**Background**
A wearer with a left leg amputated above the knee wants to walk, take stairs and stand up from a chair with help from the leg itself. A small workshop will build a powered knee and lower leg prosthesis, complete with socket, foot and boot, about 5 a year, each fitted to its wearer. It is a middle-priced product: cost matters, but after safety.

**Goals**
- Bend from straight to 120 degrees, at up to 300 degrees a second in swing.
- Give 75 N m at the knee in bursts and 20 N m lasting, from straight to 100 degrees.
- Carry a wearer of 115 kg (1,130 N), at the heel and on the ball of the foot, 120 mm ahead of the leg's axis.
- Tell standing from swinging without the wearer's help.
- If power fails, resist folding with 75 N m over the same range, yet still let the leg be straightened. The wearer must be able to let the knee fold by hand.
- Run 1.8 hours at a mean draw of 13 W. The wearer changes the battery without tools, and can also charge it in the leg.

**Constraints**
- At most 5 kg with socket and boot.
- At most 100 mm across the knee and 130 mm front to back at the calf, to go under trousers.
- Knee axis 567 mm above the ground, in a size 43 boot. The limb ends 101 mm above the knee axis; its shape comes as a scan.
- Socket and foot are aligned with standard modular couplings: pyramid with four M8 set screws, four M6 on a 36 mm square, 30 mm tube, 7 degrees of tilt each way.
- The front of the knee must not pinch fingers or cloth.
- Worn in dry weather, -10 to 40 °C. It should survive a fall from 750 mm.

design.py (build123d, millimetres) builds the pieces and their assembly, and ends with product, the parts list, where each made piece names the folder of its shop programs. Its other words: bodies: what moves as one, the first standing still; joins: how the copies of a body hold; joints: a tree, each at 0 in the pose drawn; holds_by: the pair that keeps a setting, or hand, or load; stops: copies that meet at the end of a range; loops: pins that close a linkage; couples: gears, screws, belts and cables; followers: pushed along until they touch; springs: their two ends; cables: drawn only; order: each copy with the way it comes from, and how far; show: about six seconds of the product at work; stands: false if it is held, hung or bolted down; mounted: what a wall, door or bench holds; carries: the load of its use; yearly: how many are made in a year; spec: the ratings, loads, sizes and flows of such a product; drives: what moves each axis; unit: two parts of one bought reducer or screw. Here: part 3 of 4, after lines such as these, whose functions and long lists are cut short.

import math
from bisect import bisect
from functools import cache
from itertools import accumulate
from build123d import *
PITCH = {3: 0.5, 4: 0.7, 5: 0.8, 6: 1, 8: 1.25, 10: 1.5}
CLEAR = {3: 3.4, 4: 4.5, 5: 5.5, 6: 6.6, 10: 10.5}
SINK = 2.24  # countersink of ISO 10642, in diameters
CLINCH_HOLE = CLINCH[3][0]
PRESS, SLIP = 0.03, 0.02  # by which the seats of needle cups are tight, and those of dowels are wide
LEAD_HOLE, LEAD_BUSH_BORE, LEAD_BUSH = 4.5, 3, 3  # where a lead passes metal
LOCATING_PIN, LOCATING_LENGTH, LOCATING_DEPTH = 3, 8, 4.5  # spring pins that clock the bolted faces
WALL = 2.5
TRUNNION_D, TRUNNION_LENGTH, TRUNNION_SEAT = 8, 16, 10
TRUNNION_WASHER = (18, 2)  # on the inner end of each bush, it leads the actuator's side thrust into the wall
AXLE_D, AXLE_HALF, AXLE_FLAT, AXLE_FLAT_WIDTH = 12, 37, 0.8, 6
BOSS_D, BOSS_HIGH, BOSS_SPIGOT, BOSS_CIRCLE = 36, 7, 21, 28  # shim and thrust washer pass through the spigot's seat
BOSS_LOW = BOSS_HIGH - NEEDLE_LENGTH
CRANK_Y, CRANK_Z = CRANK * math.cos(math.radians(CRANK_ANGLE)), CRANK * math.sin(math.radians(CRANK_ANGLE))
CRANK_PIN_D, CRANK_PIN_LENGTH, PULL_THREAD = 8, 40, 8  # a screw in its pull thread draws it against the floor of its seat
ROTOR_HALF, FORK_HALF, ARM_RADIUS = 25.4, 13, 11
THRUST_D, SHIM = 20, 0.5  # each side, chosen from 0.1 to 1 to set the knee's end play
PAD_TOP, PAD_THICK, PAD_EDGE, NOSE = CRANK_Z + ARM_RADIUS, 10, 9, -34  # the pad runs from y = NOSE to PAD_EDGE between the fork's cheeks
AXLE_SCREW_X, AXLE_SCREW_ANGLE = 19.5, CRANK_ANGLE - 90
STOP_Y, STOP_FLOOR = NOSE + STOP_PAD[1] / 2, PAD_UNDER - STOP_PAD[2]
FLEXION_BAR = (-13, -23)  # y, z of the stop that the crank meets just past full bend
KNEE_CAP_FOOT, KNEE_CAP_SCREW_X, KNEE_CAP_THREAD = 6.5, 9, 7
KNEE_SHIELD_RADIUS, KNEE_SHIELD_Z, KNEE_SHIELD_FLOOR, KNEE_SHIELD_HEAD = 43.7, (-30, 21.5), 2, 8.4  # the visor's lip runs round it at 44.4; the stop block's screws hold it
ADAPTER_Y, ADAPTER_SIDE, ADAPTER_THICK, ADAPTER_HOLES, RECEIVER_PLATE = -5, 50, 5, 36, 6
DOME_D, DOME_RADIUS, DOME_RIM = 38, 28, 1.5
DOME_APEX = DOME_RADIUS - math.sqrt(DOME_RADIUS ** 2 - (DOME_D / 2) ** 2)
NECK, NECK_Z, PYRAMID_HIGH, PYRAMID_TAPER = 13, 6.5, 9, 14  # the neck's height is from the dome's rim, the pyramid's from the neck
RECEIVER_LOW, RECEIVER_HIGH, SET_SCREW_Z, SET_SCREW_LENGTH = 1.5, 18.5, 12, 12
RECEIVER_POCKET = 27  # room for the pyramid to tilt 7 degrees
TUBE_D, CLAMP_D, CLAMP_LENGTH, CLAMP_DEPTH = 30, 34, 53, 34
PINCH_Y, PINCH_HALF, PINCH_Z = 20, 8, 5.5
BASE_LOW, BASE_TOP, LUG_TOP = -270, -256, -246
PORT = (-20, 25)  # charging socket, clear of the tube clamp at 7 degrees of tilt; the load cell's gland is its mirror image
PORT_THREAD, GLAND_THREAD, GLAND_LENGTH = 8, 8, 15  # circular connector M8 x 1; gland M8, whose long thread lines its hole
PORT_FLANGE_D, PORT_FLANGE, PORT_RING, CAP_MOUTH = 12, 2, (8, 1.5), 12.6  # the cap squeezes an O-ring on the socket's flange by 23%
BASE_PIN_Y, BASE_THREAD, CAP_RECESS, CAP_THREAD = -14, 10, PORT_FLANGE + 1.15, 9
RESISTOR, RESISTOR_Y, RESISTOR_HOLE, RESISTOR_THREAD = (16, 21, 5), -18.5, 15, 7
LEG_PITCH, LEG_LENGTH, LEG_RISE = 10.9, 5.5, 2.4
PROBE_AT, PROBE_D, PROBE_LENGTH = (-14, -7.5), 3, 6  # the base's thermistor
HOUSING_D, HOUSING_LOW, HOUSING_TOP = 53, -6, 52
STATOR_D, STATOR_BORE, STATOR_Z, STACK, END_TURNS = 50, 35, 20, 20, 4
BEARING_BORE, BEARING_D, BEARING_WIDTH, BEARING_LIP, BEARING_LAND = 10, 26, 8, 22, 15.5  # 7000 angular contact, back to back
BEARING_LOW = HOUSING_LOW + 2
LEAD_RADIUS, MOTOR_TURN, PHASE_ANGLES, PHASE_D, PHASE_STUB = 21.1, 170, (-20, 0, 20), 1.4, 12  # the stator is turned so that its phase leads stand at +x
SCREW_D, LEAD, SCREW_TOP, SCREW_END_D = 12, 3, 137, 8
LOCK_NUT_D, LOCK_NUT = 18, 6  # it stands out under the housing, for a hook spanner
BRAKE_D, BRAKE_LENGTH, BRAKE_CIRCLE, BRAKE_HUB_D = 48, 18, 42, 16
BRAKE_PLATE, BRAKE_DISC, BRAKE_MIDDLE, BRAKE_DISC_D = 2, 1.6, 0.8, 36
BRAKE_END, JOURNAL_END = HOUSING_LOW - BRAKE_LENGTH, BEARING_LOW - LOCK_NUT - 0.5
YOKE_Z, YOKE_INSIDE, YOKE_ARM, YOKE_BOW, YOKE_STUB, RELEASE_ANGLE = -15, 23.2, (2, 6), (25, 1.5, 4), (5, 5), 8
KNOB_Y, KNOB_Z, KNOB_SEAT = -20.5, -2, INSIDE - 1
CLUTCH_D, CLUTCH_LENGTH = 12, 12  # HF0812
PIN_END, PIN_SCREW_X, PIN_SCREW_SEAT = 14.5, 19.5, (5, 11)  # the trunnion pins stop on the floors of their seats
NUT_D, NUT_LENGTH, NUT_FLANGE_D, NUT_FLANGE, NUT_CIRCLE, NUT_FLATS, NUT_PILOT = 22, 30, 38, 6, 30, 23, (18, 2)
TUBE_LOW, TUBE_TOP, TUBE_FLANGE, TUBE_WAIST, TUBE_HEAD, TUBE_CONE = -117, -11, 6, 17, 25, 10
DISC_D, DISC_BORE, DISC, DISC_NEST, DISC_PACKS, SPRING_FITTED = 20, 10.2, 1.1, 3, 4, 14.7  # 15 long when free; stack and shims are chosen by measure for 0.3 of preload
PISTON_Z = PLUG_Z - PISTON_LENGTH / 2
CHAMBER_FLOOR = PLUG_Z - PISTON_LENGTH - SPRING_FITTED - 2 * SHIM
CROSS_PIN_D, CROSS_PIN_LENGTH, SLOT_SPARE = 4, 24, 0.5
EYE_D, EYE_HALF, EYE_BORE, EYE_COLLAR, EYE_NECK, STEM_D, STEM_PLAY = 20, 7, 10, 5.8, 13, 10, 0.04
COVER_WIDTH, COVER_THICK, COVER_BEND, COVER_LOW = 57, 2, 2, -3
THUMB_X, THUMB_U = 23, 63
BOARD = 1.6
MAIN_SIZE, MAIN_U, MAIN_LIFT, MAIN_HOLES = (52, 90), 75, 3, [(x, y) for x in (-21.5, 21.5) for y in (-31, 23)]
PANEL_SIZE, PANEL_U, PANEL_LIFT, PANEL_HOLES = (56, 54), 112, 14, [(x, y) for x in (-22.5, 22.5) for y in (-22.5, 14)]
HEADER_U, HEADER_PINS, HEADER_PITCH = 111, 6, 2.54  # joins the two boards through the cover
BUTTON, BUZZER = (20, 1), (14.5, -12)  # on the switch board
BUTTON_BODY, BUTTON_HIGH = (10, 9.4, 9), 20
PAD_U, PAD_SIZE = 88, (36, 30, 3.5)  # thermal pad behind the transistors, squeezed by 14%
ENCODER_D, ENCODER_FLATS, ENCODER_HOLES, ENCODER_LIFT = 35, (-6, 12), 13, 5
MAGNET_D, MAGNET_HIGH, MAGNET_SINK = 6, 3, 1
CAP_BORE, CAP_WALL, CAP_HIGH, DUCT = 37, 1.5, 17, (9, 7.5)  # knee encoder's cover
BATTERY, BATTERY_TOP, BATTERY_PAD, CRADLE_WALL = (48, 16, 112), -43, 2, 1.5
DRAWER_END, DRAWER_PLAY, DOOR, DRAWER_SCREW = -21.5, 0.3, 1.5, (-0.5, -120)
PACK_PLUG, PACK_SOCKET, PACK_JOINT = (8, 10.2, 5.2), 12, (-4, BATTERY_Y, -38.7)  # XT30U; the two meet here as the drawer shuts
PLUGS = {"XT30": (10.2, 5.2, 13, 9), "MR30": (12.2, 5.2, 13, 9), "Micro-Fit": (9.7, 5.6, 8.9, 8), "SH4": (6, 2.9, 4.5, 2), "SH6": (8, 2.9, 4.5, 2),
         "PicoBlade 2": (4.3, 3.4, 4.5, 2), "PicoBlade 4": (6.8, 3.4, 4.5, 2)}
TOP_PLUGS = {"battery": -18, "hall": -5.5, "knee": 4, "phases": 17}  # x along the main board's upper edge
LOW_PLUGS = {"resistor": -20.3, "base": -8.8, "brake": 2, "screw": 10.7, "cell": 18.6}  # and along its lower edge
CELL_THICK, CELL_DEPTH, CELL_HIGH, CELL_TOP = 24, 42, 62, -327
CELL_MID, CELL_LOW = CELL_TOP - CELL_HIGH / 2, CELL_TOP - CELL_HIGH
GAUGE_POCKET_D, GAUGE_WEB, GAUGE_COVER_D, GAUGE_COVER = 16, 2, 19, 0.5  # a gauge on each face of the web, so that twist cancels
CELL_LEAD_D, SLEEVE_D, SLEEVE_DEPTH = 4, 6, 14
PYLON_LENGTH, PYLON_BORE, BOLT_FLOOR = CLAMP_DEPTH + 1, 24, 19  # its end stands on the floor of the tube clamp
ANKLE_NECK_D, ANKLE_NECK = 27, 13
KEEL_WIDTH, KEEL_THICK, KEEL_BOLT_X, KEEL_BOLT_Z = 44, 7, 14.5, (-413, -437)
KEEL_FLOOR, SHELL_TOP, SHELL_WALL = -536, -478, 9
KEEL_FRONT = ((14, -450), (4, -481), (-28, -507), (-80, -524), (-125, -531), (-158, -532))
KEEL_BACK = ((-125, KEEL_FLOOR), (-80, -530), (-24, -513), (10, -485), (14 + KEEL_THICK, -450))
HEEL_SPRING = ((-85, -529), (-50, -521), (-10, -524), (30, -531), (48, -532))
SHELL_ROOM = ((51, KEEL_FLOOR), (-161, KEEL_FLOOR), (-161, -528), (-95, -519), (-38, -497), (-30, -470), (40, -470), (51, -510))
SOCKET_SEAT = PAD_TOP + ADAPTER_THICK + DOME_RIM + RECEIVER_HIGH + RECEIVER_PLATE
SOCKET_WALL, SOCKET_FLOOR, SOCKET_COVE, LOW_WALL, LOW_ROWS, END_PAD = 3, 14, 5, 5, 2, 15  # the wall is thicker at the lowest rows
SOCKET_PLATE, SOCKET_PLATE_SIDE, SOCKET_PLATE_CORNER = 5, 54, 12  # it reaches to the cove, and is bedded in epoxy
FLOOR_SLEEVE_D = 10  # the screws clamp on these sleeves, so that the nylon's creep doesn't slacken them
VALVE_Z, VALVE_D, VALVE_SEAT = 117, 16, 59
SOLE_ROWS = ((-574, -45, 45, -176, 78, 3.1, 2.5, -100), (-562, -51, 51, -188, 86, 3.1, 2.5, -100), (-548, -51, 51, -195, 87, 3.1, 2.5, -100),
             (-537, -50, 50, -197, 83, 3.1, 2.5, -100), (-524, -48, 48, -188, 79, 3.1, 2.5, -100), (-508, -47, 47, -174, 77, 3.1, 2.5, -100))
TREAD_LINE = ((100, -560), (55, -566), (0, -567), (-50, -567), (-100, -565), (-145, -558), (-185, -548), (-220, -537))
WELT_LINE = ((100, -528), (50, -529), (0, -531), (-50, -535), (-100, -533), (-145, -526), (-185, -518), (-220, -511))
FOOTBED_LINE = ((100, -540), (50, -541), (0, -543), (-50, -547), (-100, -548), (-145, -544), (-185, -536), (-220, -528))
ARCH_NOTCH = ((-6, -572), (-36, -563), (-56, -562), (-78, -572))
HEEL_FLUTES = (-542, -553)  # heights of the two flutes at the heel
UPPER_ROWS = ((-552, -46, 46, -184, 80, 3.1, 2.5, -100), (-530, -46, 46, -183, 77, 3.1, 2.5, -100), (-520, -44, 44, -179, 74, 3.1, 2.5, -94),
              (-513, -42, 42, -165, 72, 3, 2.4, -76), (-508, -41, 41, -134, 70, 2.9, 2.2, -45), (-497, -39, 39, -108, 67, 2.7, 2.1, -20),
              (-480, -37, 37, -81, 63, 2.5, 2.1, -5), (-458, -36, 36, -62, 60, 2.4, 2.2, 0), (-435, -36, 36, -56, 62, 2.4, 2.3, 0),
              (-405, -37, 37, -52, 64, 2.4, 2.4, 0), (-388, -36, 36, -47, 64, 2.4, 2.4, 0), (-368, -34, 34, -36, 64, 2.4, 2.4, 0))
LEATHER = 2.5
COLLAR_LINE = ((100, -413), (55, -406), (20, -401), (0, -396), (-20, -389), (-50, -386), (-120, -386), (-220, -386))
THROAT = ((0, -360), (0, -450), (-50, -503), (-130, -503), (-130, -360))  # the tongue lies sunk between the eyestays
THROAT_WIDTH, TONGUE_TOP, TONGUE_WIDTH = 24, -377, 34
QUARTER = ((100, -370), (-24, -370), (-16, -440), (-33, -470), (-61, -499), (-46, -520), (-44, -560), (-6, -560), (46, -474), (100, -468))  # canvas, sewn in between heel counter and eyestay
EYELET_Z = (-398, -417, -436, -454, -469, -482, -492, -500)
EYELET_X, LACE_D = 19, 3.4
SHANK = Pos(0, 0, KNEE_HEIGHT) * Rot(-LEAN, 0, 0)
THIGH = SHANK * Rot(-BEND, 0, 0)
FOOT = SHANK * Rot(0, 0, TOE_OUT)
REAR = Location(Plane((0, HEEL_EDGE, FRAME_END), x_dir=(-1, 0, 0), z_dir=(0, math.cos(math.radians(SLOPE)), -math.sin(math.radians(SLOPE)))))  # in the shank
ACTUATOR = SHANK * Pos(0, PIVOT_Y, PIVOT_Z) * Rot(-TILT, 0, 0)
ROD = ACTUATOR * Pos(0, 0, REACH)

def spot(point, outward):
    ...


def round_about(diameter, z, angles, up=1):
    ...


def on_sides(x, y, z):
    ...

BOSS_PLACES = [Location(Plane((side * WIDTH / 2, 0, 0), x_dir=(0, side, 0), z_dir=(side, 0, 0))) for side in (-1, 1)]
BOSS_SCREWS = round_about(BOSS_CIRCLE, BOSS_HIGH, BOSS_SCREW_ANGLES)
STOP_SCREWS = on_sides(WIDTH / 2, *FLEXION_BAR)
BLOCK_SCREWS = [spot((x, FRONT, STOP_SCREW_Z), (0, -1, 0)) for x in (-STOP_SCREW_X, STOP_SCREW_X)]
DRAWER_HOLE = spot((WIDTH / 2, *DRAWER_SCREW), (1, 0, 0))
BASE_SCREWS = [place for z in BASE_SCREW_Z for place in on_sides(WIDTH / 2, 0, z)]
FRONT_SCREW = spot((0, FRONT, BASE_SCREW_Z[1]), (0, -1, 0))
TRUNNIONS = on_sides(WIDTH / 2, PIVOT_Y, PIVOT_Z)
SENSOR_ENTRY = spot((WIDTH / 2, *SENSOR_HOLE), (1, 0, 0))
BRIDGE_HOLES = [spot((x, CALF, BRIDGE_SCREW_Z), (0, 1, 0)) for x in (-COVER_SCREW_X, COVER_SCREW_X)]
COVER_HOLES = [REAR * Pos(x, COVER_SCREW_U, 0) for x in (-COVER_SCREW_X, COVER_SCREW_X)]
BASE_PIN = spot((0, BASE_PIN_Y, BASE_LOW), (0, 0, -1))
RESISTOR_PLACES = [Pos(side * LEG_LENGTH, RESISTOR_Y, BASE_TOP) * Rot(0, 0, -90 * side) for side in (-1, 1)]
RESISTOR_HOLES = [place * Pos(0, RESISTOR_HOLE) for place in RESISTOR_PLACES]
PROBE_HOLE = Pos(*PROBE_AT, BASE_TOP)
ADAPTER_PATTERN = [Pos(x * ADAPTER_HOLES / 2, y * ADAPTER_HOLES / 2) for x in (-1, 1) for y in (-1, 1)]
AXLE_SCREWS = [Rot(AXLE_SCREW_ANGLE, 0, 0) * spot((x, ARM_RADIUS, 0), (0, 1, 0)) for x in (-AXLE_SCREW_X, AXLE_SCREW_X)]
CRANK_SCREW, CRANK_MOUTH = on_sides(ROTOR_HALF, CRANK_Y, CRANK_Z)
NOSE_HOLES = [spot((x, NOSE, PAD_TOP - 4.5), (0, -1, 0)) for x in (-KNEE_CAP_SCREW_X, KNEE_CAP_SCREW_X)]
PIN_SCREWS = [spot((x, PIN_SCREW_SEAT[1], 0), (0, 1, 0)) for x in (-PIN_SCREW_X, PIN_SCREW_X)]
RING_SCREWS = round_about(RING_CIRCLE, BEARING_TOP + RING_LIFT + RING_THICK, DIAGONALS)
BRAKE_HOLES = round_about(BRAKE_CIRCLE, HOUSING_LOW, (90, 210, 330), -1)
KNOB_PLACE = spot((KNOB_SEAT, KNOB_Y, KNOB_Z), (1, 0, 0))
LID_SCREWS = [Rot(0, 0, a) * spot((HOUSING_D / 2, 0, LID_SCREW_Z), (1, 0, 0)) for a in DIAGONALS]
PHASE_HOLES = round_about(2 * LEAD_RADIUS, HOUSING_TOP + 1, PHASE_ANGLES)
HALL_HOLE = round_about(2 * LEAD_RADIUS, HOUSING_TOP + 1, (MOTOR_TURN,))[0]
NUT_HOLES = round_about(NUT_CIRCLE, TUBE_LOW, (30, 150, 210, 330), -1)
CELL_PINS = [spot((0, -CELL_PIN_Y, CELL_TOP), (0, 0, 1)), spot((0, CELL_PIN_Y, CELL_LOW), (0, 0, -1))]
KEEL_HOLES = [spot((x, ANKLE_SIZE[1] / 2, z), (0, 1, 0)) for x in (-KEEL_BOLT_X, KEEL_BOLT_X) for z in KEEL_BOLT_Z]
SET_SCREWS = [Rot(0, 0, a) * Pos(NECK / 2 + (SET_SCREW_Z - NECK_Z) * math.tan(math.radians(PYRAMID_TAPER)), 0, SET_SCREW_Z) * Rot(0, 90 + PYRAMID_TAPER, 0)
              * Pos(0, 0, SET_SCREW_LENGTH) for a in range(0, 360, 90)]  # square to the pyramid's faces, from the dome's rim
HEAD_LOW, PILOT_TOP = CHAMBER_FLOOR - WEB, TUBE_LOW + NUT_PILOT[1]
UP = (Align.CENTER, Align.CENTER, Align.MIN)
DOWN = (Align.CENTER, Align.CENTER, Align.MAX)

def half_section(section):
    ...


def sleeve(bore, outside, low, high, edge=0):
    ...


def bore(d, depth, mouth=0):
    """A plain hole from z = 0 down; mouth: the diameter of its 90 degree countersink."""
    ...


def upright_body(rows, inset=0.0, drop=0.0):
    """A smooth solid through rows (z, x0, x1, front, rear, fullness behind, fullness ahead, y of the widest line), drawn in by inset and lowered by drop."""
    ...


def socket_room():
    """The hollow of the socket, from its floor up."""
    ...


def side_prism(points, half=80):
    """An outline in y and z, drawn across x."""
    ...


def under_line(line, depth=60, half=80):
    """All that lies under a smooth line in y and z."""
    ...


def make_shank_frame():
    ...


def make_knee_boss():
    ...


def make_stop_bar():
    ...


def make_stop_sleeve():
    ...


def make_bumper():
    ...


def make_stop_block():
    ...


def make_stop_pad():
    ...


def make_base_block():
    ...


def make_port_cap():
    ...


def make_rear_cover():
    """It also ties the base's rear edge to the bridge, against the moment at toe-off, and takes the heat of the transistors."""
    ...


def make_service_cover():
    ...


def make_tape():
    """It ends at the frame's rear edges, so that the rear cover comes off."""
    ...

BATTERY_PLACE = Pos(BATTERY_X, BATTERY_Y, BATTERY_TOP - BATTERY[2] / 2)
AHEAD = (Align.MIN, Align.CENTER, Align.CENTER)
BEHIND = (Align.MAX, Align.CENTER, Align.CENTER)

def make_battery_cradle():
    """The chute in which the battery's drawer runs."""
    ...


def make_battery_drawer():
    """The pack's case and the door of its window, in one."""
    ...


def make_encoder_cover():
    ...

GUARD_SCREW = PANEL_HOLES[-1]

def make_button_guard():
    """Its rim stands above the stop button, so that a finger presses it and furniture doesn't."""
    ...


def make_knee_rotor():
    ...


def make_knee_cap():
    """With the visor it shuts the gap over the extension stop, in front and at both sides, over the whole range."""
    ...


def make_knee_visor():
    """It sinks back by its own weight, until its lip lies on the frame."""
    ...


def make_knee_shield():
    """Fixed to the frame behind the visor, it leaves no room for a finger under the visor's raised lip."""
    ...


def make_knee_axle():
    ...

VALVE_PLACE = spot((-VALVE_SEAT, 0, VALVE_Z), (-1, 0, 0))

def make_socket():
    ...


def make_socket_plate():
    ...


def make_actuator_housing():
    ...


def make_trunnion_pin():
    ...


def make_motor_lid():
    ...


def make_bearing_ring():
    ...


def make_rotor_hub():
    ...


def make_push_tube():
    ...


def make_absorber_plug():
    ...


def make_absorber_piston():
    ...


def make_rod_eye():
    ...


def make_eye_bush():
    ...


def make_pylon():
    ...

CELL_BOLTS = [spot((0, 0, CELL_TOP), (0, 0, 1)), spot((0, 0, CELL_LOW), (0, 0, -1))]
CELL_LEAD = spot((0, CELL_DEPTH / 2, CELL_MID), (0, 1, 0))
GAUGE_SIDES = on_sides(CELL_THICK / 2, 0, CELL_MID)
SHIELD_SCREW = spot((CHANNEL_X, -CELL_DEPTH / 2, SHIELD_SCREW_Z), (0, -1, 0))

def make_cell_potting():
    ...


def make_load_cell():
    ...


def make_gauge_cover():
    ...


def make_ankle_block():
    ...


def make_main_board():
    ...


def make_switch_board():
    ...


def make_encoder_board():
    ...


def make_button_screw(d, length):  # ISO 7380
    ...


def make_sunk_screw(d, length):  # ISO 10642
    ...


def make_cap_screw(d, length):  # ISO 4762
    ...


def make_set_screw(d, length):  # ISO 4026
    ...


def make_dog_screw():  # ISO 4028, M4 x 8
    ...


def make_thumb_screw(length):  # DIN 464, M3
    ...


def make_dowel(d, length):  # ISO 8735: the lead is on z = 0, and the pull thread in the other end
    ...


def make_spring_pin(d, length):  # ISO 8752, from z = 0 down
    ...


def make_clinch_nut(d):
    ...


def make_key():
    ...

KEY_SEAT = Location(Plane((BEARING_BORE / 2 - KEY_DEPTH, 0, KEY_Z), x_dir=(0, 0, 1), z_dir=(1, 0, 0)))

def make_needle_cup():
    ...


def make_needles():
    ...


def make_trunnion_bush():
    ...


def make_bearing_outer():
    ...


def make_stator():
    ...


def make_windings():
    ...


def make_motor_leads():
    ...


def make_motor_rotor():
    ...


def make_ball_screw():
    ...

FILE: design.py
def make_ball_nut():
    low, pilot = TUBE_LOW - NUT_LENGTH, NUT_PILOT[0] - 0.02
    with BuildPart() as nut:
        revolve(half_section(((SCREW_D + 0.4, low), (NUT_D, low, 0.8), (NUT_D, TUBE_LOW - NUT_FLANGE), (NUT_FLANGE_D, TUBE_LOW - NUT_FLANGE), (NUT_FLANGE_D, TUBE_LOW), (pilot, TUBE_LOW),
                              (pilot, PILOT_TOP, 0.4), (SCREW_D + 0.4, PILOT_TOP))), Axis.Z)
        Box(NUT_FLANGE_D + 2, NUT_FLATS, 400, mode=Mode.INTERSECT)
        with Locations(*NUT_HOLES):
            Cylinder(CLEAR[4] / 2, NUT_FLANGE, align=UP, mode=Mode.SUBTRACT)
    return nut.part


def make_absorber_spring():
    """The stack at its fitted length; the packs at its ends stand on their outer edges."""
    pack, thick, land = SPRING_FITTED / DISC_PACKS, DISC_NEST * DISC, 0.6
    with BuildPart() as stack:
        for k in range(DISC_PACKS):
            foot, up = (k + k % 2) * pack, (-1) ** k
            section = ((DISC_D, 0), (DISC_D, thick), (DISC_BORE + land, pack), (DISC_BORE, pack), (DISC_BORE, pack - thick), (DISC_D - land, 0))
            revolve(half_section([(d, foot + up * z) for d, z in section]), Axis.Z)
    return stack.part


DISC_TOPS = [HOUSING_LOW - BRAKE_PLATE - k * (BRAKE_DISC + BRAKE_MIDDLE) for k in (0, 1)]
ARMATURE = DISC_TOPS[1] - BRAKE_DISC


def make_brake_body():
    with BuildPart() as brake:
        add(sleeve(LOCK_NUT_D + 2, BRAKE_D, DISC_TOPS[0], HOUSING_LOW))  # steel friction plates
        add(sleeve(LOCK_NUT_D + 7, BRAKE_D, DISC_TOPS[1], DISC_TOPS[1] + BRAKE_MIDDLE))
        add(sleeve(BRAKE_HUB_D + 2, BRAKE_D, BRAKE_END, ARMATURE, 0.4))  # armature and coil body
        with Locations(*BRAKE_HOLES):
            Cylinder(2.5, HOUSING_LOW - ARMATURE + 1, align=UP)
            Cylinder(CLEAR[3] / 2, BRAKE_LENGTH, align=UP, mode=Mode.SUBTRACT)
        with Locations(*round_about(2 * ENCODER_HOLES, BRAKE_END, (0, 180), -1)):
            add(bore(3, 5), mode=Mode.SUBTRACT)
        with Locations(*on_sides(YOKE_INSIDE - 0.2, 0, YOKE_Z)):  # flats and seats for the yoke
            Box(BRAKE_D, BRAKE_D, 2, align=UP, mode=Mode.SUBTRACT)
            add(bore(YOKE_STUB[0] + 0.1, YOKE_STUB[1]), mode=Mode.SUBTRACT)
    return brake.part


def make_release_yoke():
    (thick, wide), (radius, band, high) = YOKE_ARM, YOKE_BOW
    with BuildPart() as yoke:
        add(sleeve(2 * radius, 2 * (radius + band), YOKE_Z - high / 2, YOKE_Z + high / 2))  # the bow, round the front
        split(bisect_by=Plane.XZ.offset(radius / 3))
        for start, reach in ((-YOKE_INSIDE - thick, -radius / 2.5), (YOKE_INSIDE, KNOB_Y)):
            with BuildSketch(Plane.YZ.offset(start)):
                SlotCenterPoint((reach / 2, YOKE_Z), (0, YOKE_Z), wide)
            extrude(amount=thick)
        with BuildSketch(Plane.YZ.offset(YOKE_INSIDE)):  # the lever, up to the knob
            SlotCenterPoint((KNOB_Y, (YOKE_Z + KNOB_Z) / 2), (KNOB_Y, KNOB_Z), wide)
        extrude(amount=thick)
        with Locations(*on_sides(YOKE_INSIDE, 0, YOKE_Z)):
            Cylinder(YOKE_STUB[0] / 2, YOKE_STUB[1], align=DOWN)
        with Locations(KNOB_PLACE):
            Cylinder(wide / 2 + 0.5, 5, align=DOWN)
            Cylinder(3 / 2, 5, align=DOWN, mode=Mode.SUBTRACT)
    return yoke.part


CLUTCH_TOP = JOURNAL_END - 0.2


def make_brake_disc():
    with BuildPart() as disc:
        add(sleeve(CLUTCH_D - PRESS, BRAKE_HUB_D, CLUTCH_TOP - CLUTCH_LENGTH, CLUTCH_TOP))
        add(sleeve(BRAKE_HUB_D - 1, LOCK_NUT_D + 6, ARMATURE + 0.05, CLUTCH_TOP))
        add(sleeve(LOCK_NUT_D + 2, LOCK_NUT_D + 6, CLUTCH_TOP, DISC_TOPS[0] - 0.05))  # the splined drum, round the lock nut
        for top in DISC_TOPS:
            add(sleeve(LOCK_NUT_D + 4, BRAKE_DISC_D, top - BRAKE_DISC + 0.05, top - 0.05))
    return disc.part


def make_lock_nut():
    with BuildPart() as nut:
        revolve(half_section(((BEARING_BORE, -LOCK_NUT), (LOCK_NUT_D, -LOCK_NUT, 0.3), (LOCK_NUT_D, -1.5), (BEARING_LAND - 0.5, 0), (BEARING_BORE, 0))), Axis.Z)
        with Locations((0, 0, -LOCK_NUT)):
            with PolarLocations(LOCK_NUT_D / 2, 4):
                Box(3, 3, LOCK_NUT, align=UP, mode=Mode.SUBTRACT)
    return nut.part


# ---------------------------------------------------------------- bought: modular adapters, from the dome's rim
def dome():
    with BuildPart() as cap:
        with Locations((0, 0, DOME_APEX - DOME_RADIUS)):
            Sphere(DOME_RADIUS)
        split(bisect_by=Plane.XY)
    return cap.part


def pyramid():
    with BuildPart() as core:
        add(dome())
        with BuildSketch(Plane.XY.offset(NECK_Z - 2)):
            side = NECK - 4 * math.tan(math.radians(PYRAMID_TAPER))
            RectangleRounded(side, side, 1)
        extrude(amount=PYRAMID_HIGH + 2, taper=-PYRAMID_TAPER)
        Cylinder(DOME_D / 2, DOME_RIM, align=DOWN)
    return core.part


def receiver():
    with BuildPart() as head:
        revolve(half_section(((0, RECEIVER_LOW), (DOME_D - 2, RECEIVER_LOW), (DOME_D, RECEIVER_LOW + 3), (DOME_D, RECEIVER_HIGH - 2), (CLAMP_D, RECEIVER_HIGH + 2), (0, RECEIVER_HIGH + 2))), Axis.Z)
        add(dome(), mode=Mode.SUBTRACT)
        with BuildSketch():
            RectangleRounded(RECEIVER_POCKET, RECEIVER_POCKET, 6)
        extrude(amount=RECEIVER_HIGH, mode=Mode.SUBTRACT)
        with Locations(*SET_SCREWS):
            Cylinder(4, 2 * SET_SCREW_LENGTH - 2, mode=Mode.SUBTRACT)
    return head.part


def adapter_plate(low, thick):
    with BuildPart() as plate:
        with BuildSketch(Plane.XY.offset(low)):
            RectangleRounded(ADAPTER_SIDE, ADAPTER_SIDE, 7)
        extrude(amount=thick)
    return plate.part


def make_knee_pyramid():
    with BuildPart() as adapter:
        add(pyramid())
        add(adapter_plate(-DOME_RIM - ADAPTER_THICK, ADAPTER_THICK))
        with Locations(*[Pos(0, 0, -DOME_RIM) * place for place in ADAPTER_PATTERN]):
            Cylinder(6 * SINK / 2, 2 * DOME_RIM, align=UP, mode=Mode.SUBTRACT)
            add(bore(CLEAR[6], ADAPTER_THICK, 6 * SINK), mode=Mode.SUBTRACT)
    return adapter.part


def make_base_pyramid():
    with BuildPart() as adapter:
        add(pyramid())
        with Locations(spot((0, 0, -DOME_RIM), (0, 0, -1))):
            add(bore(10, 14), mode=Mode.SUBTRACT)
        with Locations(spot((0, -BASE_PIN_Y, -DOME_RIM), (0, 0, -1))):
            add(bore(LOCATING_PIN, LOCATING_LENGTH / 2), mode=Mode.SUBTRACT)
    return adapter.part


def make_socket_adapter():
    with BuildPart() as adapter:
        add(receiver())
        add(adapter_plate(RECEIVER_HIGH, RECEIVER_PLATE))
        with Locations(*[Pos(0, 0, RECEIVER_HIGH + RECEIVER_PLATE) * place for place in ADAPTER_PATTERN]):
            add(bore(6, RECEIVER_PLATE), mode=Mode.SUBTRACT)
    return adapter.part


CLAMP_END = RECEIVER_LOW + CLAMP_LENGTH
PINCH = spot((PINCH_HALF, -PINCH_Y, CLAMP_END - PINCH_Z), (1, 0, 0))


def make_tube_clamp():
    with BuildPart() as clamp:
        add(receiver())
        add(sleeve(TUBE_D, CLAMP_D, RECEIVER_HIGH + 2, CLAMP_END))
        with BuildSketch(Plane.YZ):  # the ears
            with Locations((3 - PINCH_Y, CLAMP_END - PINCH_Z)):
                SlotCenterToCenter(6, 10)
        extrude(amount=PINCH_HALF, both=True)
        with Locations((0, 0, CLAMP_END)):
            Cylinder(TUBE_D / 2, CLAMP_DEPTH, align=DOWN, mode=Mode.SUBTRACT)
            Box(1.5, 30, 26, align=(Align.CENTER, Align.MAX, Align.MAX), mode=Mode.SUBTRACT)
        with Locations(PINCH):
            add(bore(CLEAR[5], PINCH_HALF), mode=Mode.SUBTRACT)
            add(bore(5, 2 * PINCH_HALF), mode=Mode.SUBTRACT)
    return clamp.part


def make_valve():
    with BuildPart() as valve:
        revolve(half_section(((0, -6), (VALVE_D, -6, 0.6), (VALVE_D, 0), (VALVE_D + 6, 0), (VALVE_D + 6, 3, 1), (8, 3), (8, 6, 1), (0, 6))), Axis.Z)
    return valve.part


def make_end_pad():
    """Poured into the socket, wall to wall, it seals the four screw holes against the suction."""
    floor = SOCKET_SEAT + SOCKET_FLOOR
    with BuildPart() as pad:
        add(socket_room())
        split(bisect_by=Plane.XY.offset(floor + END_PAD), keep=Keep.BOTTOM)
        with BuildSketch(Plane.XY.offset(floor)):
            with Locations((0, ADAPTER_Y)):
                RectangleRounded(SOCKET_PLATE_SIDE, SOCKET_PLATE_SIDE, SOCKET_PLATE_CORNER)
        extrude(amount=SOCKET_PLATE, mode=Mode.SUBTRACT)
        with Locations(*[Pos(0, ADAPTER_Y, floor + SOCKET_PLATE) * place for place in ADAPTER_PATTERN]):
            Cylinder(5.5, 3.5, align=UP, mode=Mode.SUBTRACT)
    return pad.part


# ---------------------------------------------------------------- bought: electrics
def make_block(size, radius):
    with BuildPart() as block:
        Box(*size)
        fillet(block.edges().filter_by(Axis.Z), radius)
    return block.part


def make_plug(kind):
    """A board socket with its keyed plug in it. The origin is on the board's edge; the leads leave toward +y."""
    width, high, back, out = PLUGS[kind]
    with BuildPart() as plug:
        Box(width, back, high, align=(Align.CENTER, Align.MAX, Align.MIN))
        with Locations((0, 0, 0.4)):
            Box(width - 1, out, high - 0.8, align=(Align.CENTER, Align.MIN, Align.MIN))
        chamfer(plug.edges().filter_by(Axis.Y).group_by(Axis.X)[1], high / 5)
    return plug.part


def make_pin_header():
    with BuildPart() as header:
        Box(HEADER_PINS * HEADER_PITCH, HEADER_PITCH, MAIN_LIFT + COVER_THICK + PANEL_LIFT - 8.5, align=UP)
        with GridLocations(HEADER_PITCH, 0, HEADER_PINS, 1):
            Box(0.64, 0.64, MAIN_LIFT + COVER_THICK + PANEL_LIFT - 2.5, align=UP)
    return header.part


def make_pin_socket():
    with BuildPart() as socket:
        Box(HEADER_PINS * HEADER_PITCH, HEADER_PITCH, 8.5, align=DOWN)
        with Locations((0, 0, -2)):
            with GridLocations(HEADER_PITCH, 0, HEADER_PINS, 1):
                Box(0.66, 0.66, 7, align=DOWN, mode=Mode.SUBTRACT)
    return socket.part


def make_stop_button():
    with BuildPart() as button:
        Box(*BUTTON_BODY, align=UP)
        Cylinder(2, 13, align=UP)
        revolve(half_section(((0, 13), (12, 13, 0.5), (12, BUTTON_HIGH, 1.5), (0, BUTTON_HIGH))), Axis.Z)
    return button.part


def make_buzzer():
    with BuildPart() as buzzer:
        revolve(half_section(((0, 0), (12, 0), (12, 9.5, 0.5), (2, 9.5), (2, 7), (0, 7))), Axis.Z)
    return buzzer.part

def make_pack_plug():  # it goes into its socket toward -x
    length, width, high = PACK_PLUG
    with BuildPart() as plug:
        Box(length, width, high, align=AHEAD)
        Box(6, width - 1.6, high - 1.6, align=BEHIND)
    return plug.part


def make_pack_socket():
    _, width, high = PACK_PLUG
    with BuildPart() as socket:
        Box(PACK_SOCKET, width, high, align=BEHIND)
        Box(6, width - 1.5, high - 1.5, align=BEHIND, mode=Mode.SUBTRACT)
    return socket.part


def make_brake_resistor():
    """The origin is on its seat, where the legs leave it."""
    with BuildPart() as resistor:
        Box(*RESISTOR, align=(Align.CENTER, Align.MIN, Align.MIN))
        with Locations((0, RESISTOR_HOLE, RESISTOR[2])):
            Hole(1.8)
        with Locations(*[(side * LEG_PITCH / 2, 0, LEG_RISE) for side in (-1, 1)]):
            Box(1.2, LEG_LENGTH, 0.6, align=(Align.CENTER, Align.MAX, Align.CENTER))
    return resistor.part


def make_charging_socket():  # M8 A, three pins; the plug comes from +z
    with BuildPart() as socket:
        revolve(half_section(((0, -7), (PORT_THREAD, -7, 0.4), (PORT_THREAD, 0), (PORT_FLANGE_D, 0), (PORT_FLANGE_D, PORT_FLANGE), (PORT_THREAD, PORT_FLANGE), (PORT_THREAD, 9.5, 0.4),
                              (5.8, 9.5), (5.8, 1), (0, 1))), Axis.Z)
        with Locations((-1.5, 0.85, -1.5), (1.5, 0.85, -1.5), (0, -1.7, -1.5)):
            Cylinder(0.5, 18)
    return socket.part


def make_gland():
    with BuildPart() as gland:
        revolve(half_section(((CELL_LEAD_D, -GLAND_LENGTH), (GLAND_THREAD, -GLAND_LENGTH, 0.5), (GLAND_THREAD, 0), (10, 0), (10, 12, 2), (CELL_LEAD_D, 12))), Axis.Z)
        for low, high in ((0, 2.5), (4.5, 5)):
            with BuildSketch(Plane.XY.offset(low)):
                RegularPolygon(5.5, 6, major_radius=False)
                Circle(4, mode=Mode.SUBTRACT)
            extrude(amount=high)
    return gland.part


def make_lead_bush():
    with BuildPart() as bush:
        revolve(half_section(((LEAD_BUSH_BORE, -LEAD_BUSH, 0.3), (LEAD_HOLE, -LEAD_BUSH, 0.2), (LEAD_HOLE, 0), (LEAD_HOLE + 1.5, 0), (LEAD_HOLE + 1.5, 0.8), (LEAD_BUSH_BORE, 0.8, 0.5))), Axis.Z)
    return bush.part


def make_strain_relief():
    with BuildPart() as relief:
        revolve(half_section(((CELL_LEAD_D, -8), (SLEEVE_D - 0.05, -8), (SLEEVE_D - 0.05, 0), (SLEEVE_D + 1.5, 0), (CELL_LEAD_D + 1.2, 14), (CELL_LEAD_D, 14))), Axis.Z)
    return relief.part


# ---------------------------------------------------------------- bought: foot
def make_keel():
    with BuildPart() as keel:
        with BuildSketch(Plane.YZ):
            with BuildLine():
                top = CELL_LOW - ANKLE_NECK
                Polyline(KEEL_BACK[-1], (KEEL_BACK[-1][0], top), (KEEL_FRONT[0][0], top), KEEL_FRONT[0])
                Spline(*KEEL_FRONT, tangents=((0, -1), (-1, 0)))
                Polyline(KEEL_FRONT[-1], (KEEL_FRONT[-1][0], KEEL_FLOOR), KEEL_BACK[0])
                Spline(*KEEL_BACK, tangents=((1, 0.05), (0, 1)))
            make_face()
            with BuildLine():
                under = [(y, z - thick) for (y, z), thick in zip(HEEL_SPRING, (4, 8, 7))] + [(HEEL_SPRING[-2][0] + 4, KEEL_FLOOR)]
                Spline(*HEEL_SPRING)
                Polyline(HEEL_SPRING[-1], (HEEL_SPRING[-1][0], KEEL_FLOOR), under[-1])
                Spline(*under)
                Line(under[0], HEEL_SPRING[0])
            make_face()
        extrude(amount=KEEL_WIDTH / 2, both=True)
        with Locations(*KEEL_HOLES):
            Cylinder(CLEAR[6] / 2, KEEL_THICK, align=UP, mode=Mode.SUBTRACT)
    return keel.part


def make_foot_shell():
    with BuildPart() as shell:
        add(upright_body(UPPER_ROWS, LEATHER + 0.4, LEATHER + 0.4))
        split(bisect_by=Plane.XY.offset(SHELL_TOP), keep=Keep.BOTTOM)
        add(under_line(FOOTBED_LINE), mode=Mode.SUBTRACT)
        add(upright_body(UPPER_ROWS, SHELL_WALL, SHELL_WALL).split(Plane.XY.offset(KEEL_FLOOR + 4)), mode=Mode.SUBTRACT)
        add(side_prism(SHELL_ROOM, KEEL_WIDTH / 2 + 0.5), mode=Mode.SUBTRACT)
    return shell.part


# ---------------------------------------------------------------- bought: boot
def make_boot_sole():
    with BuildPart() as sole:
        add(upright_body(SOLE_ROWS))
        add(under_line(WELT_LINE), mode=Mode.INTERSECT)
        add(under_line(TREAD_LINE), mode=Mode.SUBTRACT)
        add(side_prism(ARCH_NOTCH), mode=Mode.SUBTRACT)
        add(upright_body(UPPER_ROWS) - under_line(FOOTBED_LINE), mode=Mode.SUBTRACT)  # the cup that takes the upper
        for side in (-1, 1):
            for z in HEEL_FLUTES:
                with Locations(Pos(side * 48.5, 18, z) * Rot(90, 0, 0) * Rot(0, side * 8, 0)):
                    Cylinder(5, 76, mode=Mode.SUBTRACT)
    return sole.part


@cache
def boot_shell():
    with BuildPart() as top:
        add(under_line(COLLAR_LINE, 200))
        with BuildSketch(Plane.XZ):  # the tongue stands above the collar
            with Locations((0, TONGUE_TOP - 20)):
                RectangleRounded(TONGUE_WIDTH, 40, 10)
        extrude(amount=80)
    with BuildPart() as shell:
        add(upright_body(UPPER_ROWS))
        add(upright_body(UPPER_ROWS, LEATHER, LEATHER), mode=Mode.SUBTRACT)
        add(top.part, mode=Mode.INTERSECT)
        add(under_line(FOOTBED_LINE), mode=Mode.SUBTRACT)
    return shell.part


def make_boot_vamp():
    with BuildPart() as vamp:
        add(boot_shell())
        add(side_prism(QUARTER[1:7] + ((-220, -560), (-220, -370))), mode=Mode.INTERSECT)
        add(side_prism(THROAT, THROAT_WIDTH / 2) - upright_body(UPPER_ROWS, LEATHER / 2, LEATHER / 2), mode=Mode.SUBTRACT)
    return vamp.part


def make_boot_counter():
    with BuildPart() as counter:
        add(boot_shell())
        add(side_prism(QUARTER[7:] + ((100, -560),)), mode=Mode.INTERSECT)
    return counter.part


def make_boot_quarter():
    with BuildPart() as quarter:
        add(boot_shell())
        add(side_prism(QUARTER), mode=Mode.INTERSECT)
    return quarter.part


def make_eyelet():
    with BuildPart() as eyelet:
        revolve(half_section(((LACE_D + 0.6, 0), (8, 0), (8, 1.2, 0.6), (LACE_D + 0.6, 1.2, 0.4))), Axis.Z)
    return eyelet.part


def on_instep(x, z):
    """Where the boot's front lies at that height and offset, with z square to the leather."""
    last = upright_body(UPPER_ROWS)
    point, normal = min(last.find_intersection_points(Axis((x, 0, z), (0, -1, 0))), key=lambda hit: hit[0].Y)
    return spot(point, normal)


# ---------------------------------------------------------------- places of the bought pieces and the boards
ACROSS = Rot(0, 90, 0)  # turns a piece's axis along the knee's
FLIP = Rot(180, 0, 0)
AXLE_PLACE = THIGH * Rot(AXLE_SCREW_ANGLE, 0, 0) * ACROSS
CRANK_PLACE = THIGH * Pos(CRANK_PIN_LENGTH / 2, CRANK_Y, CRANK_Z) * ACROSS * FLIP
TOP_JOINT = THIGH * Pos(0, ADAPTER_Y, PAD_TOP + ADAPTER_THICK + DOME_RIM)
SOCKET_BOTTOM = THIGH * Pos(0, ADAPTER_Y, SOCKET_SEAT + SOCKET_FLOOR)
LOW_JOINT = SHANK * Pos(0, 0, BASE_LOW - DOME_RIM) * FLIP
BACK = SHANK * REAR
MAIN = BACK * Pos(0, MAIN_U, -MAIN_LIFT) * Rot(0, 180, 0)
PANEL = BACK * Pos(0, PANEL_U, COVER_THICK + PANEL_LIFT)
SPRING_SEAT = ROD * Pos(0, 0, CHAMBER_FLOOR + SHIM)
MOTOR = ACTUATOR * Pos(0, 0, STATOR_Z) * Rot(0, 0, MOTOR_TURN)
KNEE_SENSOR = SHANK * BOSS_PLACES[1] * Pos(0, 0, BOSS_HIGH + ENCODER_LIFT + BOARD) * FLIP
SCREW_SENSOR = ACTUATOR * Pos(0, 0, BRAKE_END - ENCODER_LIFT - BOARD)
SENSOR_PLUG = Pos(0, ENCODER_FLATS[1], BOARD)
SENSOR_HOLES = [Pos(x, 0) for x in (-ENCODER_HOLES, ENCODER_HOLES)]
MAIN_PLUGS = {name: MAIN * Pos(x, MAIN_SIZE[1] / 2, BOARD) for name, x in TOP_PLUGS.items()}
MAIN_PLUGS |= {name: MAIN * Pos(x, -MAIN_SIZE[1] / 2, BOARD) * Rot(0, 0, 180) for name, x in LOW_PLUGS.items()}
PORT_PLACE, GLAND_PLACE = (SHANK * spot((side * PORT[0], PORT[1], BASE_LOW), (0, 0, -1)) for side in (1, -1))
EYELET_PLACES = [[FOOT * on_instep(side * EYELET_X, z) for z in EYELET_Z] for side in (-1, 1)]

if __name__ == "__main__":
    button = {size: make_button_screw(*size) for size in ((3, 6), (3, 10), (3, 12), (3, 16), (3, 25), (4, 8), (4, 10), (4, 12), (5, 10), (5, 16), (6, 25))}
    sunk_m3, set_m8, cap_m10, locating_pin = make_sunk_screw(3, 10), make_set_screw(8, SET_SCREW_LENGTH), make_cap_screw(10, 20), make_spring_pin(LOCATING_PIN, LOCATING_LENGTH)
    boss, bumper, cup, needles, bush = make_knee_boss(), make_bumper(), make_needle_cup(), make_needles(), make_trunnion_bush()
    eye_bush, outer_ring, inner_ring = make_eye_bush(), make_bearing_outer(), sleeve(BEARING_BORE, BEARING_LAND, 0, BEARING_WIDTH, 0.3)
    encoder_board, magnet, spacer, eyelet = make_encoder_board(), sleeve(0, MAGNET_D, 0, MAGNET_HIGH, 0.2), sleeve(3.2, 6, 0, ENCODER_LIFT), make_eyelet()
    thrust_washer, washer = sleeve(AXLE_D + 0.2, THRUST_D, 0, 1), sleeve(6.4, 12, 0, 1.6)
    plug = {kind: make_plug(kind) for kind in PLUGS}
    assembly = Compound(children=[
        THIGH * make_socket(),  # Socket-1
        SOCKET_BOTTOM * make_socket_plate(),  # Socket plate-1
        *[SOCKET_BOTTOM * place * sleeve(6.4, FLOOR_SLEEVE_D, -SOCKET_FLOOR, 0) for place in ADAPTER_PATTERN],  # Floor sleeve
        THIGH * make_end_pad(),  # End pad-1
        *[SOCKET_BOTTOM * Pos(0, 0, SOCKET_PLATE) * place * button[6, 25] for place in ADAPTER_PATTERN],  # Socket screw
        THIGH * VALVE_PLACE * make_valve(),  # Suction valve-1
        TOP_JOINT * make_socket_adapter(),  # Socket adapter-1
        *[joint * place * set_m8 for joint in (TOP_JOINT, LOW_JOINT) for place in SET_SCREWS],  # Alignment screw
        TOP_JOINT * make_knee_pyramid(),  # Knee pyramid-1
        *[TOP_JOINT * Pos(0, 0, -DOME_RIM) * place * make_sunk_screw(6, 14) for place in ADAPTER_PATTERN],  # Pyramid screw
        THIGH * make_knee_rotor(),  # Knee rotor-1
        THIGH * make_knee_cap(),  # Knee cap-1
        *[THIGH * place * Pos(0, 0, KNEE_CAP_FOOT) * button[3, 12] for place in NOSE_HOLES],  # Knee cap screw
        AXLE_PLACE * make_knee_axle(),  # Knee axle-1
        *[THIGH * place * Pos(0, 0, AXLE_D / 2 - AXLE_FLAT + 6 - ARM_RADIUS) * make_set_screw(5, 6) for place in AXLE_SCREWS],  # Axle screw
        CRANK_PLACE * make_dowel(CRANK_PIN_D, CRANK_PIN_LENGTH),  # Crank pin-1
        THIGH * CRANK_SCREW * make_sunk_screw(5, 12),  # Crank screw-1
        AXLE_PLACE * Pos(0, 0, AXLE_HALF - MAGNET_SINK) * magnet,  # Encoder magnet-1
        *[SHANK * place * Pos(0, 0, BOSS_LOW) * needles for place in BOSS_PLACES],  # Knee needles
        SHANK * make_shank_frame(),  # Shank frame-1
        SHANK * make_knee_visor(),  # Knee visor-1
        *[SHANK * place * boss for place in BOSS_PLACES],  # Knee boss
        *[SHANK * place * Pos(0, 0, BOSS_LOW) * cup for place in BOSS_PLACES],  # Knee bearing cup
        *[SHANK * side * place * sunk_m3 for side in BOSS_PLACES for place in BOSS_SCREWS],  # Boss screw
        *[SHANK * place * sleeve(AXLE_D + 0.05, 18, 0, SHIM) for place in on_sides(ROTOR_HALF, 0, 0)],  # Shim ring
        *[SHANK * place * thrust_washer for place in on_sides(ROTOR_HALF + SHIM + 0.05, 0, 0)],  # Thrust washer
        SHANK * Pos(0, *FLEXION_BAR) * ACROSS * make_stop_bar(),  # Stop bar-1
        *[SHANK * Pos(x, *FLEXION_BAR) * ACROSS * bumper for x in (-AXLE_SCREW_X, AXLE_SCREW_X)],  # Bumper
        *[SHANK * place * make_stop_sleeve() for place in STOP_SCREWS],  # Stop sleeve
        *[SHANK * place * Pos(0, 0, 1) * button[5, 16] for place in STOP_SCREWS],  # Stop screw
        SHANK * make_stop_block(),  # Stop block-1
        SHANK * Pos(0, STOP_Y, STOP_FLOOR) * make_stop_pad(),  # Stop pad-1
        SHANK * make_knee_shield(),  # Knee shield-1
        *[SHANK * place * Pos(0, 0, KNEE_SHIELD_FLOOR) * button[4, 12] for place in BLOCK_SCREWS],  # Block screw
        *[SHANK * place * bush for place in TRUNNIONS],  # Trunnion bush
        *[SHANK * place * sleeve(TRUNNION_SEAT + 0.1, TRUNNION_WASHER[0], -WALL - TRUNNION_WASHER[1], -WALL) for place in TRUNNIONS],  # Trunnion washer
        SHANK * BATTERY_PLACE * make_block(BATTERY, 1.5),  # Battery-1
        SHANK * BATTERY_PLACE * Pos((BATTERY[0] + BATTERY_PAD) / 2) * make_block((BATTERY_PAD, *BATTERY[1:]), 0.2),  # Battery pad-1
        SHANK * make_battery_drawer(),  # Battery drawer-1
        SHANK * Pos(PACK_JOINT) * make_pack_plug(),  # Pack plug-1
        SHANK * Pos(PACK_JOINT) * make_pack_socket(),  # Pack socket-1
        SHANK * DRAWER_HOLE * Pos(0, 0, -WALL) * sleeve(3, 4, -4, 0),  # Drawer insert-1
        SHANK * DRAWER_HOLE * Pos(0, 0, DOOR) * make_thumb_screw(10),  # Drawer screw-1
        *[place * make_lead_bush() for place in (SHANK * SENSOR_ENTRY, *(ACTUATOR * hole for hole in (HALL_HOLE, *PHASE_HOLES)))],  # Lead bush
        SHANK * make_battery_cradle(),  # Battery cradle-1
        KNEE_SENSOR * encoder_board,  # Encoder board-1
        KNEE_SENSOR * SENSOR_PLUG * plug["SH4"],  # Sensor plug-1
        *[sensor * place * Pos(0, 0, BOARD) * spacer for sensor in (KNEE_SENSOR, SCREW_SENSOR) for place in SENSOR_HOLES],  # Encoder spacer
        SHANK * BOSS_PLACES[1] * make_encoder_cover(),  # Encoder cover-1
        *[SHANK * BOSS_PLACES[1] * place * Pos(0, 0, CAP_HIGH) * button[3, 16] for place in SENSOR_HOLES],  # Encoder cover screw
        SHANK * make_base_block(),  # Base block-1
        *[SHANK * place * make_brake_resistor() for place in RESISTOR_PLACES],  # Brake resistor
        *[SHANK * place * Pos(0, 0, RESISTOR[2]) * button[3, 10] for place in RESISTOR_HOLES],  # Resistor screw
        SHANK * PROBE_HOLE * sleeve(0, PROBE_D, -PROBE_LENGTH, 0, 0.3),  # Base thermistor-1
        *[SHANK * place * button[5, 10] for place in (*BASE_SCREWS, FRONT_SCREW)],  # Base screw
        SHANK * Pos(0, 0, BASE_TOP) * make_sunk_screw(10, 25),  # Pyramid bolt-1
        *[place * Pos(0, 0, LOCATING_LENGTH / 2) * locating_pin for place in (SHANK * BASE_PIN, FOOT * CELL_PINS[0], FOOT * CELL_PINS[1])],  # Locating pin
        LOW_JOINT * make_base_pyramid(),  # Base pyramid-1
        PORT_PLACE * make_charging_socket(),  # Charging socket-1
        PORT_PLACE * Pos(0, 0, (PORT_FLANGE + CAP_RECESS) / 2) * Torus(sum(PORT_RING) / 2, PORT_RING[1] / 2),  # Port ring-1
        PORT_PLACE * FLIP * make_port_cap(),  # Port cap-1
        GLAND_PLACE * make_gland(),  # Cable gland-1
        BACK * make_rear_cover(),  # Rear cover-1
        *[SHANK * place * Pos(0, 0, COVER_THICK) * button[4, 10] for place in COVER_HOLES],  # Cover screw
        *[SHANK * place * Pos(0, 0, COVER_THICK) * button[4, 8] for place in BRIDGE_HOLES],  # Bridge screw
        *[SHANK * place * Pos(0, 0, -WALL) * FLIP * make_clinch_nut(4) for place in BRIDGE_HOLES],  # Bridge nut
        *[BACK * Pos(x, THUMB_U) * FLIP * make_clinch_nut(3) for x in (-THUMB_X, THUMB_X)],  # Clinch nut
        *[BACK * Pos(x, MAIN_U + y, COVER_THICK) * FLIP * sleeve(3, CLINCH_HOLE, 0, COVER_THICK + MAIN_LIFT) for x, y in MAIN_HOLES],  # Short standoff
        *[BACK * Pos(x, PANEL_U + y) * sleeve(3, CLINCH_HOLE, 0, COVER_THICK + PANEL_LIFT) for x, y in PANEL_HOLES],  # Long standoff
        BACK * Pos(0, PAD_U, -PAD_SIZE[2] / 2) * make_block(PAD_SIZE, 1),  # Thermal pad-1
        MAIN * make_main_board(),  # Main board-1
        BACK * Pos(0, HEADER_U, -MAIN_LIFT) * make_pin_header(),  # Pin header-1
        MAIN_PLUGS["battery"] * plug["XT30"],  # Battery plug-1
        MAIN_PLUGS["phases"] * plug["MR30"],  # Motor plug-1
        MAIN_PLUGS["hall"] * plug["SH6"],  # Hall plug-1
        MAIN_PLUGS["knee"] * plug["SH4"],  # Sensor plug-2
        MAIN_PLUGS["screw"] * plug["SH4"],  # Sensor plug-3
        MAIN_PLUGS["cell"] * plug["SH6"],  # Hall plug-2
        MAIN_PLUGS["resistor"] * plug["Micro-Fit"],  # Resistor plug-1
        MAIN_PLUGS["base"] * plug["PicoBlade 4"],  # Base plug-1
        MAIN_PLUGS["brake"] * plug["PicoBlade 2"],  # Brake plug-1
        PANEL * make_switch_board(),  # Switch board-1
        PANEL * Pos(0, HEADER_U - PANEL_U) * make_pin_socket(),  # Pin socket-1
        PANEL * Pos(*BUTTON, BOARD) * make_stop_button(),  # Stop button-1
        PANEL * Pos(*BUZZER, BOARD) * make_buzzer(),  # Buzzer-1
        *[board * Pos(x, y, BOARD) * button[3, 6] for board, holes in ((MAIN, MAIN_HOLES), (PANEL, PANEL_HOLES[:-1])) for x, y in holes],  # Board screw
        PANEL * Pos(*BUTTON, BOARD) * make_button_guard(),  # Button guard-1
        PANEL * Pos(*GUARD_SCREW, BOARD + 2) * button[3, 10],  # Guard screw-1
        SHANK * make_tape(),  # Tape-1
        BACK * make_service_cover(),  # Service cover-1
        *[BACK * Pos(x, THUMB_U, COVER_THICK + 2) * make_thumb_screw(6) for x in (-THUMB_X, THUMB_X)],  # Thumb screw
        ACTUATOR * make_actuator_housing(),  # Actuator housing-1
        *[ACTUATOR * Rot(0, side * 90, 0) * Pos(0, 0, PIN_END) * make_trunnion_pin() for side in (-1, 1)],  # Trunnion pin
        *[ACTUATOR * place * Pos(0, 0, TRUNNION_D / 2 + 6 - PIN_SCREW_SEAT[1]) * make_dog_screw() for place in PIN_SCREWS],  # Pin screw
        *[ACTUATOR * Pos(0, 0, z) * outer_ring for z in (BEARING_LOW, BEARING_LOW + BEARING_WIDTH)],  # Thrust bearing outer ring
        ACTUATOR * make_bearing_ring(),  # Bearing ring-1
        *[ACTUATOR * place * sunk_m3 for place in RING_SCREWS],  # Ring screw
        MOTOR * make_stator(),  # Motor stator-1
        MOTOR * make_windings(),  # Motor windings-1
        MOTOR * make_motor_leads(),  # Motor leads-1
        ACTUATOR * make_motor_lid(),  # Motor lid-1
        *[ACTUATOR * place * button[3, 6] for place in LID_SCREWS],  # Lid screw
        ACTUATOR * make_brake_body(),  # Brake body-1
        ACTUATOR * make_release_yoke(),  # Release yoke-1
        ACTUATOR * KNOB_PLACE * make_thumb_screw(6),  # Thumb screw-3
        *[ACTUATOR * place * Pos(0, 0, BRAKE_LENGTH) * button[3, 25] for place in BRAKE_HOLES],  # Brake screw
        SCREW_SENSOR * encoder_board,  # Encoder board-2
        SCREW_SENSOR * SENSOR_PLUG * plug["SH4"],  # Sensor plug-4
        *[SCREW_SENSOR * place * FLIP * button[3, 10] for place in SENSOR_HOLES],  # Encoder screw
        ACTUATOR * make_ball_screw(),  # Ball screw-1
        *[ACTUATOR * Pos(0, 0, z) * inner_ring for z in (BEARING_LOW, BEARING_LOW + BEARING_WIDTH)],  # Thrust bearing inner ring
        ACTUATOR * KEY_SEAT * make_key(),  # Key-1
        ACTUATOR * make_rotor_hub(),  # Rotor hub-1
        MOTOR * make_motor_rotor(),  # Motor rotor-1
        ACTUATOR * make_brake_disc(),  # Brake disc-1
        ACTUATOR * sleeve(SCREW_END_D - 0.01, CLUTCH_D, CLUTCH_TOP - CLUTCH_LENGTH, CLUTCH_TOP, 0.4),  # Roller clutch-1
        ACTUATOR * Pos(0, 0, BEARING_LOW) * make_lock_nut(),  # Lock nut-1
        ACTUATOR * Pos(0, 0, BRAKE_END + MAGNET_SINK) * FLIP * magnet,  # Encoder magnet-2
        ROD * make_ball_nut(),  # Ball nut-1
        *[ROD * place * Pos(0, 0, NUT_FLANGE) * button[4, 12] for place in NUT_HOLES],  # Nut screw
        ROD * make_push_tube(),  # Push tube-1
        SPRING_SEAT * make_absorber_spring(),  # Absorber spring-1
        *[SPRING_SEAT * Pos(0, 0, z) * sleeve(14, DISC_D, 0, SHIM) for z in (-SHIM, SPRING_FITTED)],  # Spring shim
        ROD * Pos(0, 0, PISTON_Z) * make_absorber_piston(),  # Absorber piston-1
        ROD * Pos(CROSS_PIN_LENGTH / 2, 0, PISTON_Z) * ACROSS * make_spring_pin(CROSS_PIN_D, CROSS_PIN_LENGTH),  # Cross pin-1
        ROD * make_absorber_plug(),  # Absorber plug-1
        ROD * make_rod_eye(),  # Rod eye-1
        *[ROD * place * eye_bush for place in on_sides(EYE_HALF, 0, 0)],  # Eye bush
        LOW_JOINT * make_tube_clamp(),  # Tube clamp-1
        LOW_JOINT * PINCH * make_cap_screw(5, 16),  # Pinch screw-1
        FOOT * Pos(0, 0, CELL_TOP) * make_pylon(),  # Pylon-1
        FOOT * make_load_cell(),  # Load cell-1
        *[FOOT * place * Pos(0, 0, (GAUGE_WEB - CELL_THICK) / 2 + 0.15) * make_block((10, 8, 0.3), 0.5) for place in GAUGE_SIDES],  # Strain gauge
        *[FOOT * place * Pos(0, 0, -GAUGE_COVER) * make_gauge_cover() for place in GAUGE_SIDES],  # Gauge cover
        FOOT * CELL_LEAD * make_strain_relief(),  # Strain relief-1
        FOOT * make_cell_potting(),  # Cell potting-1
        FOOT * SHIELD_SCREW * button[3, 6],  # Shield screw-1
        *[FOOT * place * Pos(0, 0, BOLT_FLOOR) * cap_m10 for place in CELL_BOLTS],  # Cell bolt
        FOOT * make_ankle_block(),  # Ankle block-1
        FOOT * make_keel(),  # Foot spring-1
        *[FOOT * place * Pos(0, 0, KEEL_THICK) * washer for place in KEEL_HOLES],  # Foot washer
        *[FOOT * place * Pos(0, 0, KEEL_THICK + 1.6) * make_cap_screw(6, 20) for place in KEEL_HOLES],  # Foot bolt
        FOOT * make_foot_shell(),  # Foot shell-1
        FOOT * make_boot_sole(),  # Boot sole-1
        FOOT * make_boot_vamp(),  # Boot vamp-1
        FOOT * make_boot_quarter(),  # Boot quarter-1
        FOOT * make_boot_counter(),  # Boot counter-1
        *[place * eyelet for side in EYELET_PLACES for place in side],  # Boot eyelet
    ])

# ---------------------------------------------------------------- product
def at(place, x=0, y=0, z=0):
    return [round(v, 3) for v in (place * Pos(x, y, z)).position]


def way(place, x=0, y=0, z=0):
    return [round(v, 5) for v in (place * Pos(x, y, z)).position - place.position]


def named(name, *numbers):
    """Copies by number; one number n means 1 to n."""
    return [f"{name}-{k}" for k in (numbers if len(numbers) > 1 else range(1, numbers[0] + 1))]


def put(copies, place=None, toward=(0, 0, 1), travel=30, **more):
    step = {"put": [copies] if isinstance(copies, str) else copies}
    return step | ({"from": way(place, *toward), "travel": travel} if place else {}) | more


def from_sides(name, frame, travel):
    return [put(f"{name}-1", frame, NO_X, travel), put(f"{name}-2", frame, X, travel)]


def group(name, *steps):
    return {"group": name, "steps": list(steps)}


def made(folder, material, finish, **more):
    return {"folder": folder, "material": material, "finish": finish, **more}


def bought(name, material, finish, grams, **more):
    return {"bought": name, "material": material, "finish": finish, "grams": grams, **more}


def thread(d, place, length, male=False, pitch=None):
    """A thread from the place's origin down its z."""
    return {"male": male, "d": d, "pitch": pitch or PITCH[d], "from": at(place), "to": at(place, z=-length)}


def lead(d, finish, *points):
    """Each point: body, frame, place and heading in that frame."""
    return {"d": d, "finish": finish, "through": [[body, at(frame, *point), way(frame, *Vector(heading).normalized())] for body, frame, point, heading in points]}


def sensor_lead(*points):
    """Four thin wires laid together: plus, ground, clock and data."""
    wires, side = [lead(0.8, f"{colour} rubber", *points) for colour in ("red", "black", "yellow", "white")], Vector(way(points[0][1], 1))
    for k, (_, point, heading) in enumerate(lead(0, "", *points)["through"]):
        side = (side - Vector(heading) * side.dot(Vector(heading))).normalized()
        for turn, wire in enumerate(wires):
            wire["through"][k][1] = at(Pos(Vector(point) + side.rotate(Axis((0, 0, 0), heading), 45 + 90 * turn) * 0.6))
    return wires


def into(place, kind, x=0, body="shank", way_in=-1):
    """A lead's end in the back of its plug."""
    _, high, _, out = PLUGS[kind]
    return body, place, (x, out, high / 2), (0, way_in, 0)


def lace(start, end):
    """One crossing, from eyelet to eyelet over the tongue."""
    across = (end.position - start.position).normalized()
    middle = FOOT * on_instep(0, ((FOOT.inverse() * start).position.Z + (FOOT.inverse() * end).position.Z) / 2)
    ends = [["shank", at(eye, z=1.2), [round(v, 3) for v in (across + Vector(way(eye, *Z)) * lift).normalized()]] for eye, lift in ((start, 0.9), (end, -0.9))]
    return {"d": LACE_D, "finish": "black fabric", "through": [ends[0], ["shank", at(middle, z=5 if across.X > 0 else 2), [round(v, 3) for v in across]], ends[1]]}


AL_6061, AL_7075, BRONZE, TITANIUM = "aluminium 6061-T6", "aluminium 7075-T6", "phosphor bronze", "titanium"
MOTOR_NAME = "frameless torque motor 50 x 20, bore 26, 0.6 N m, Hall sensors and thermistor, windings for 125 C"
SCREW_NAME = "ball screw and nut 12 x 3, thread 106 long, 5.5 kN, with wipers, end journal hardened to 60 HRC and ground"  # the rollers of the clutch grip on it
BRAKE_NAME = "twin-disc spring-applied brake 1.5 N m, 24 V, 5 W, bore 12, 48 x 18, with hand release"
THRUST_NAME = "angular contact bearing 7000A, 30 degrees, 10 x 26 x 8, sealed, matched pair"
NEEDLE_NAME = "drawn cup needle bearing HK1210, 12 x 16 x 10"
BOOT_NAME = "laced high-top boot, left, size 43"
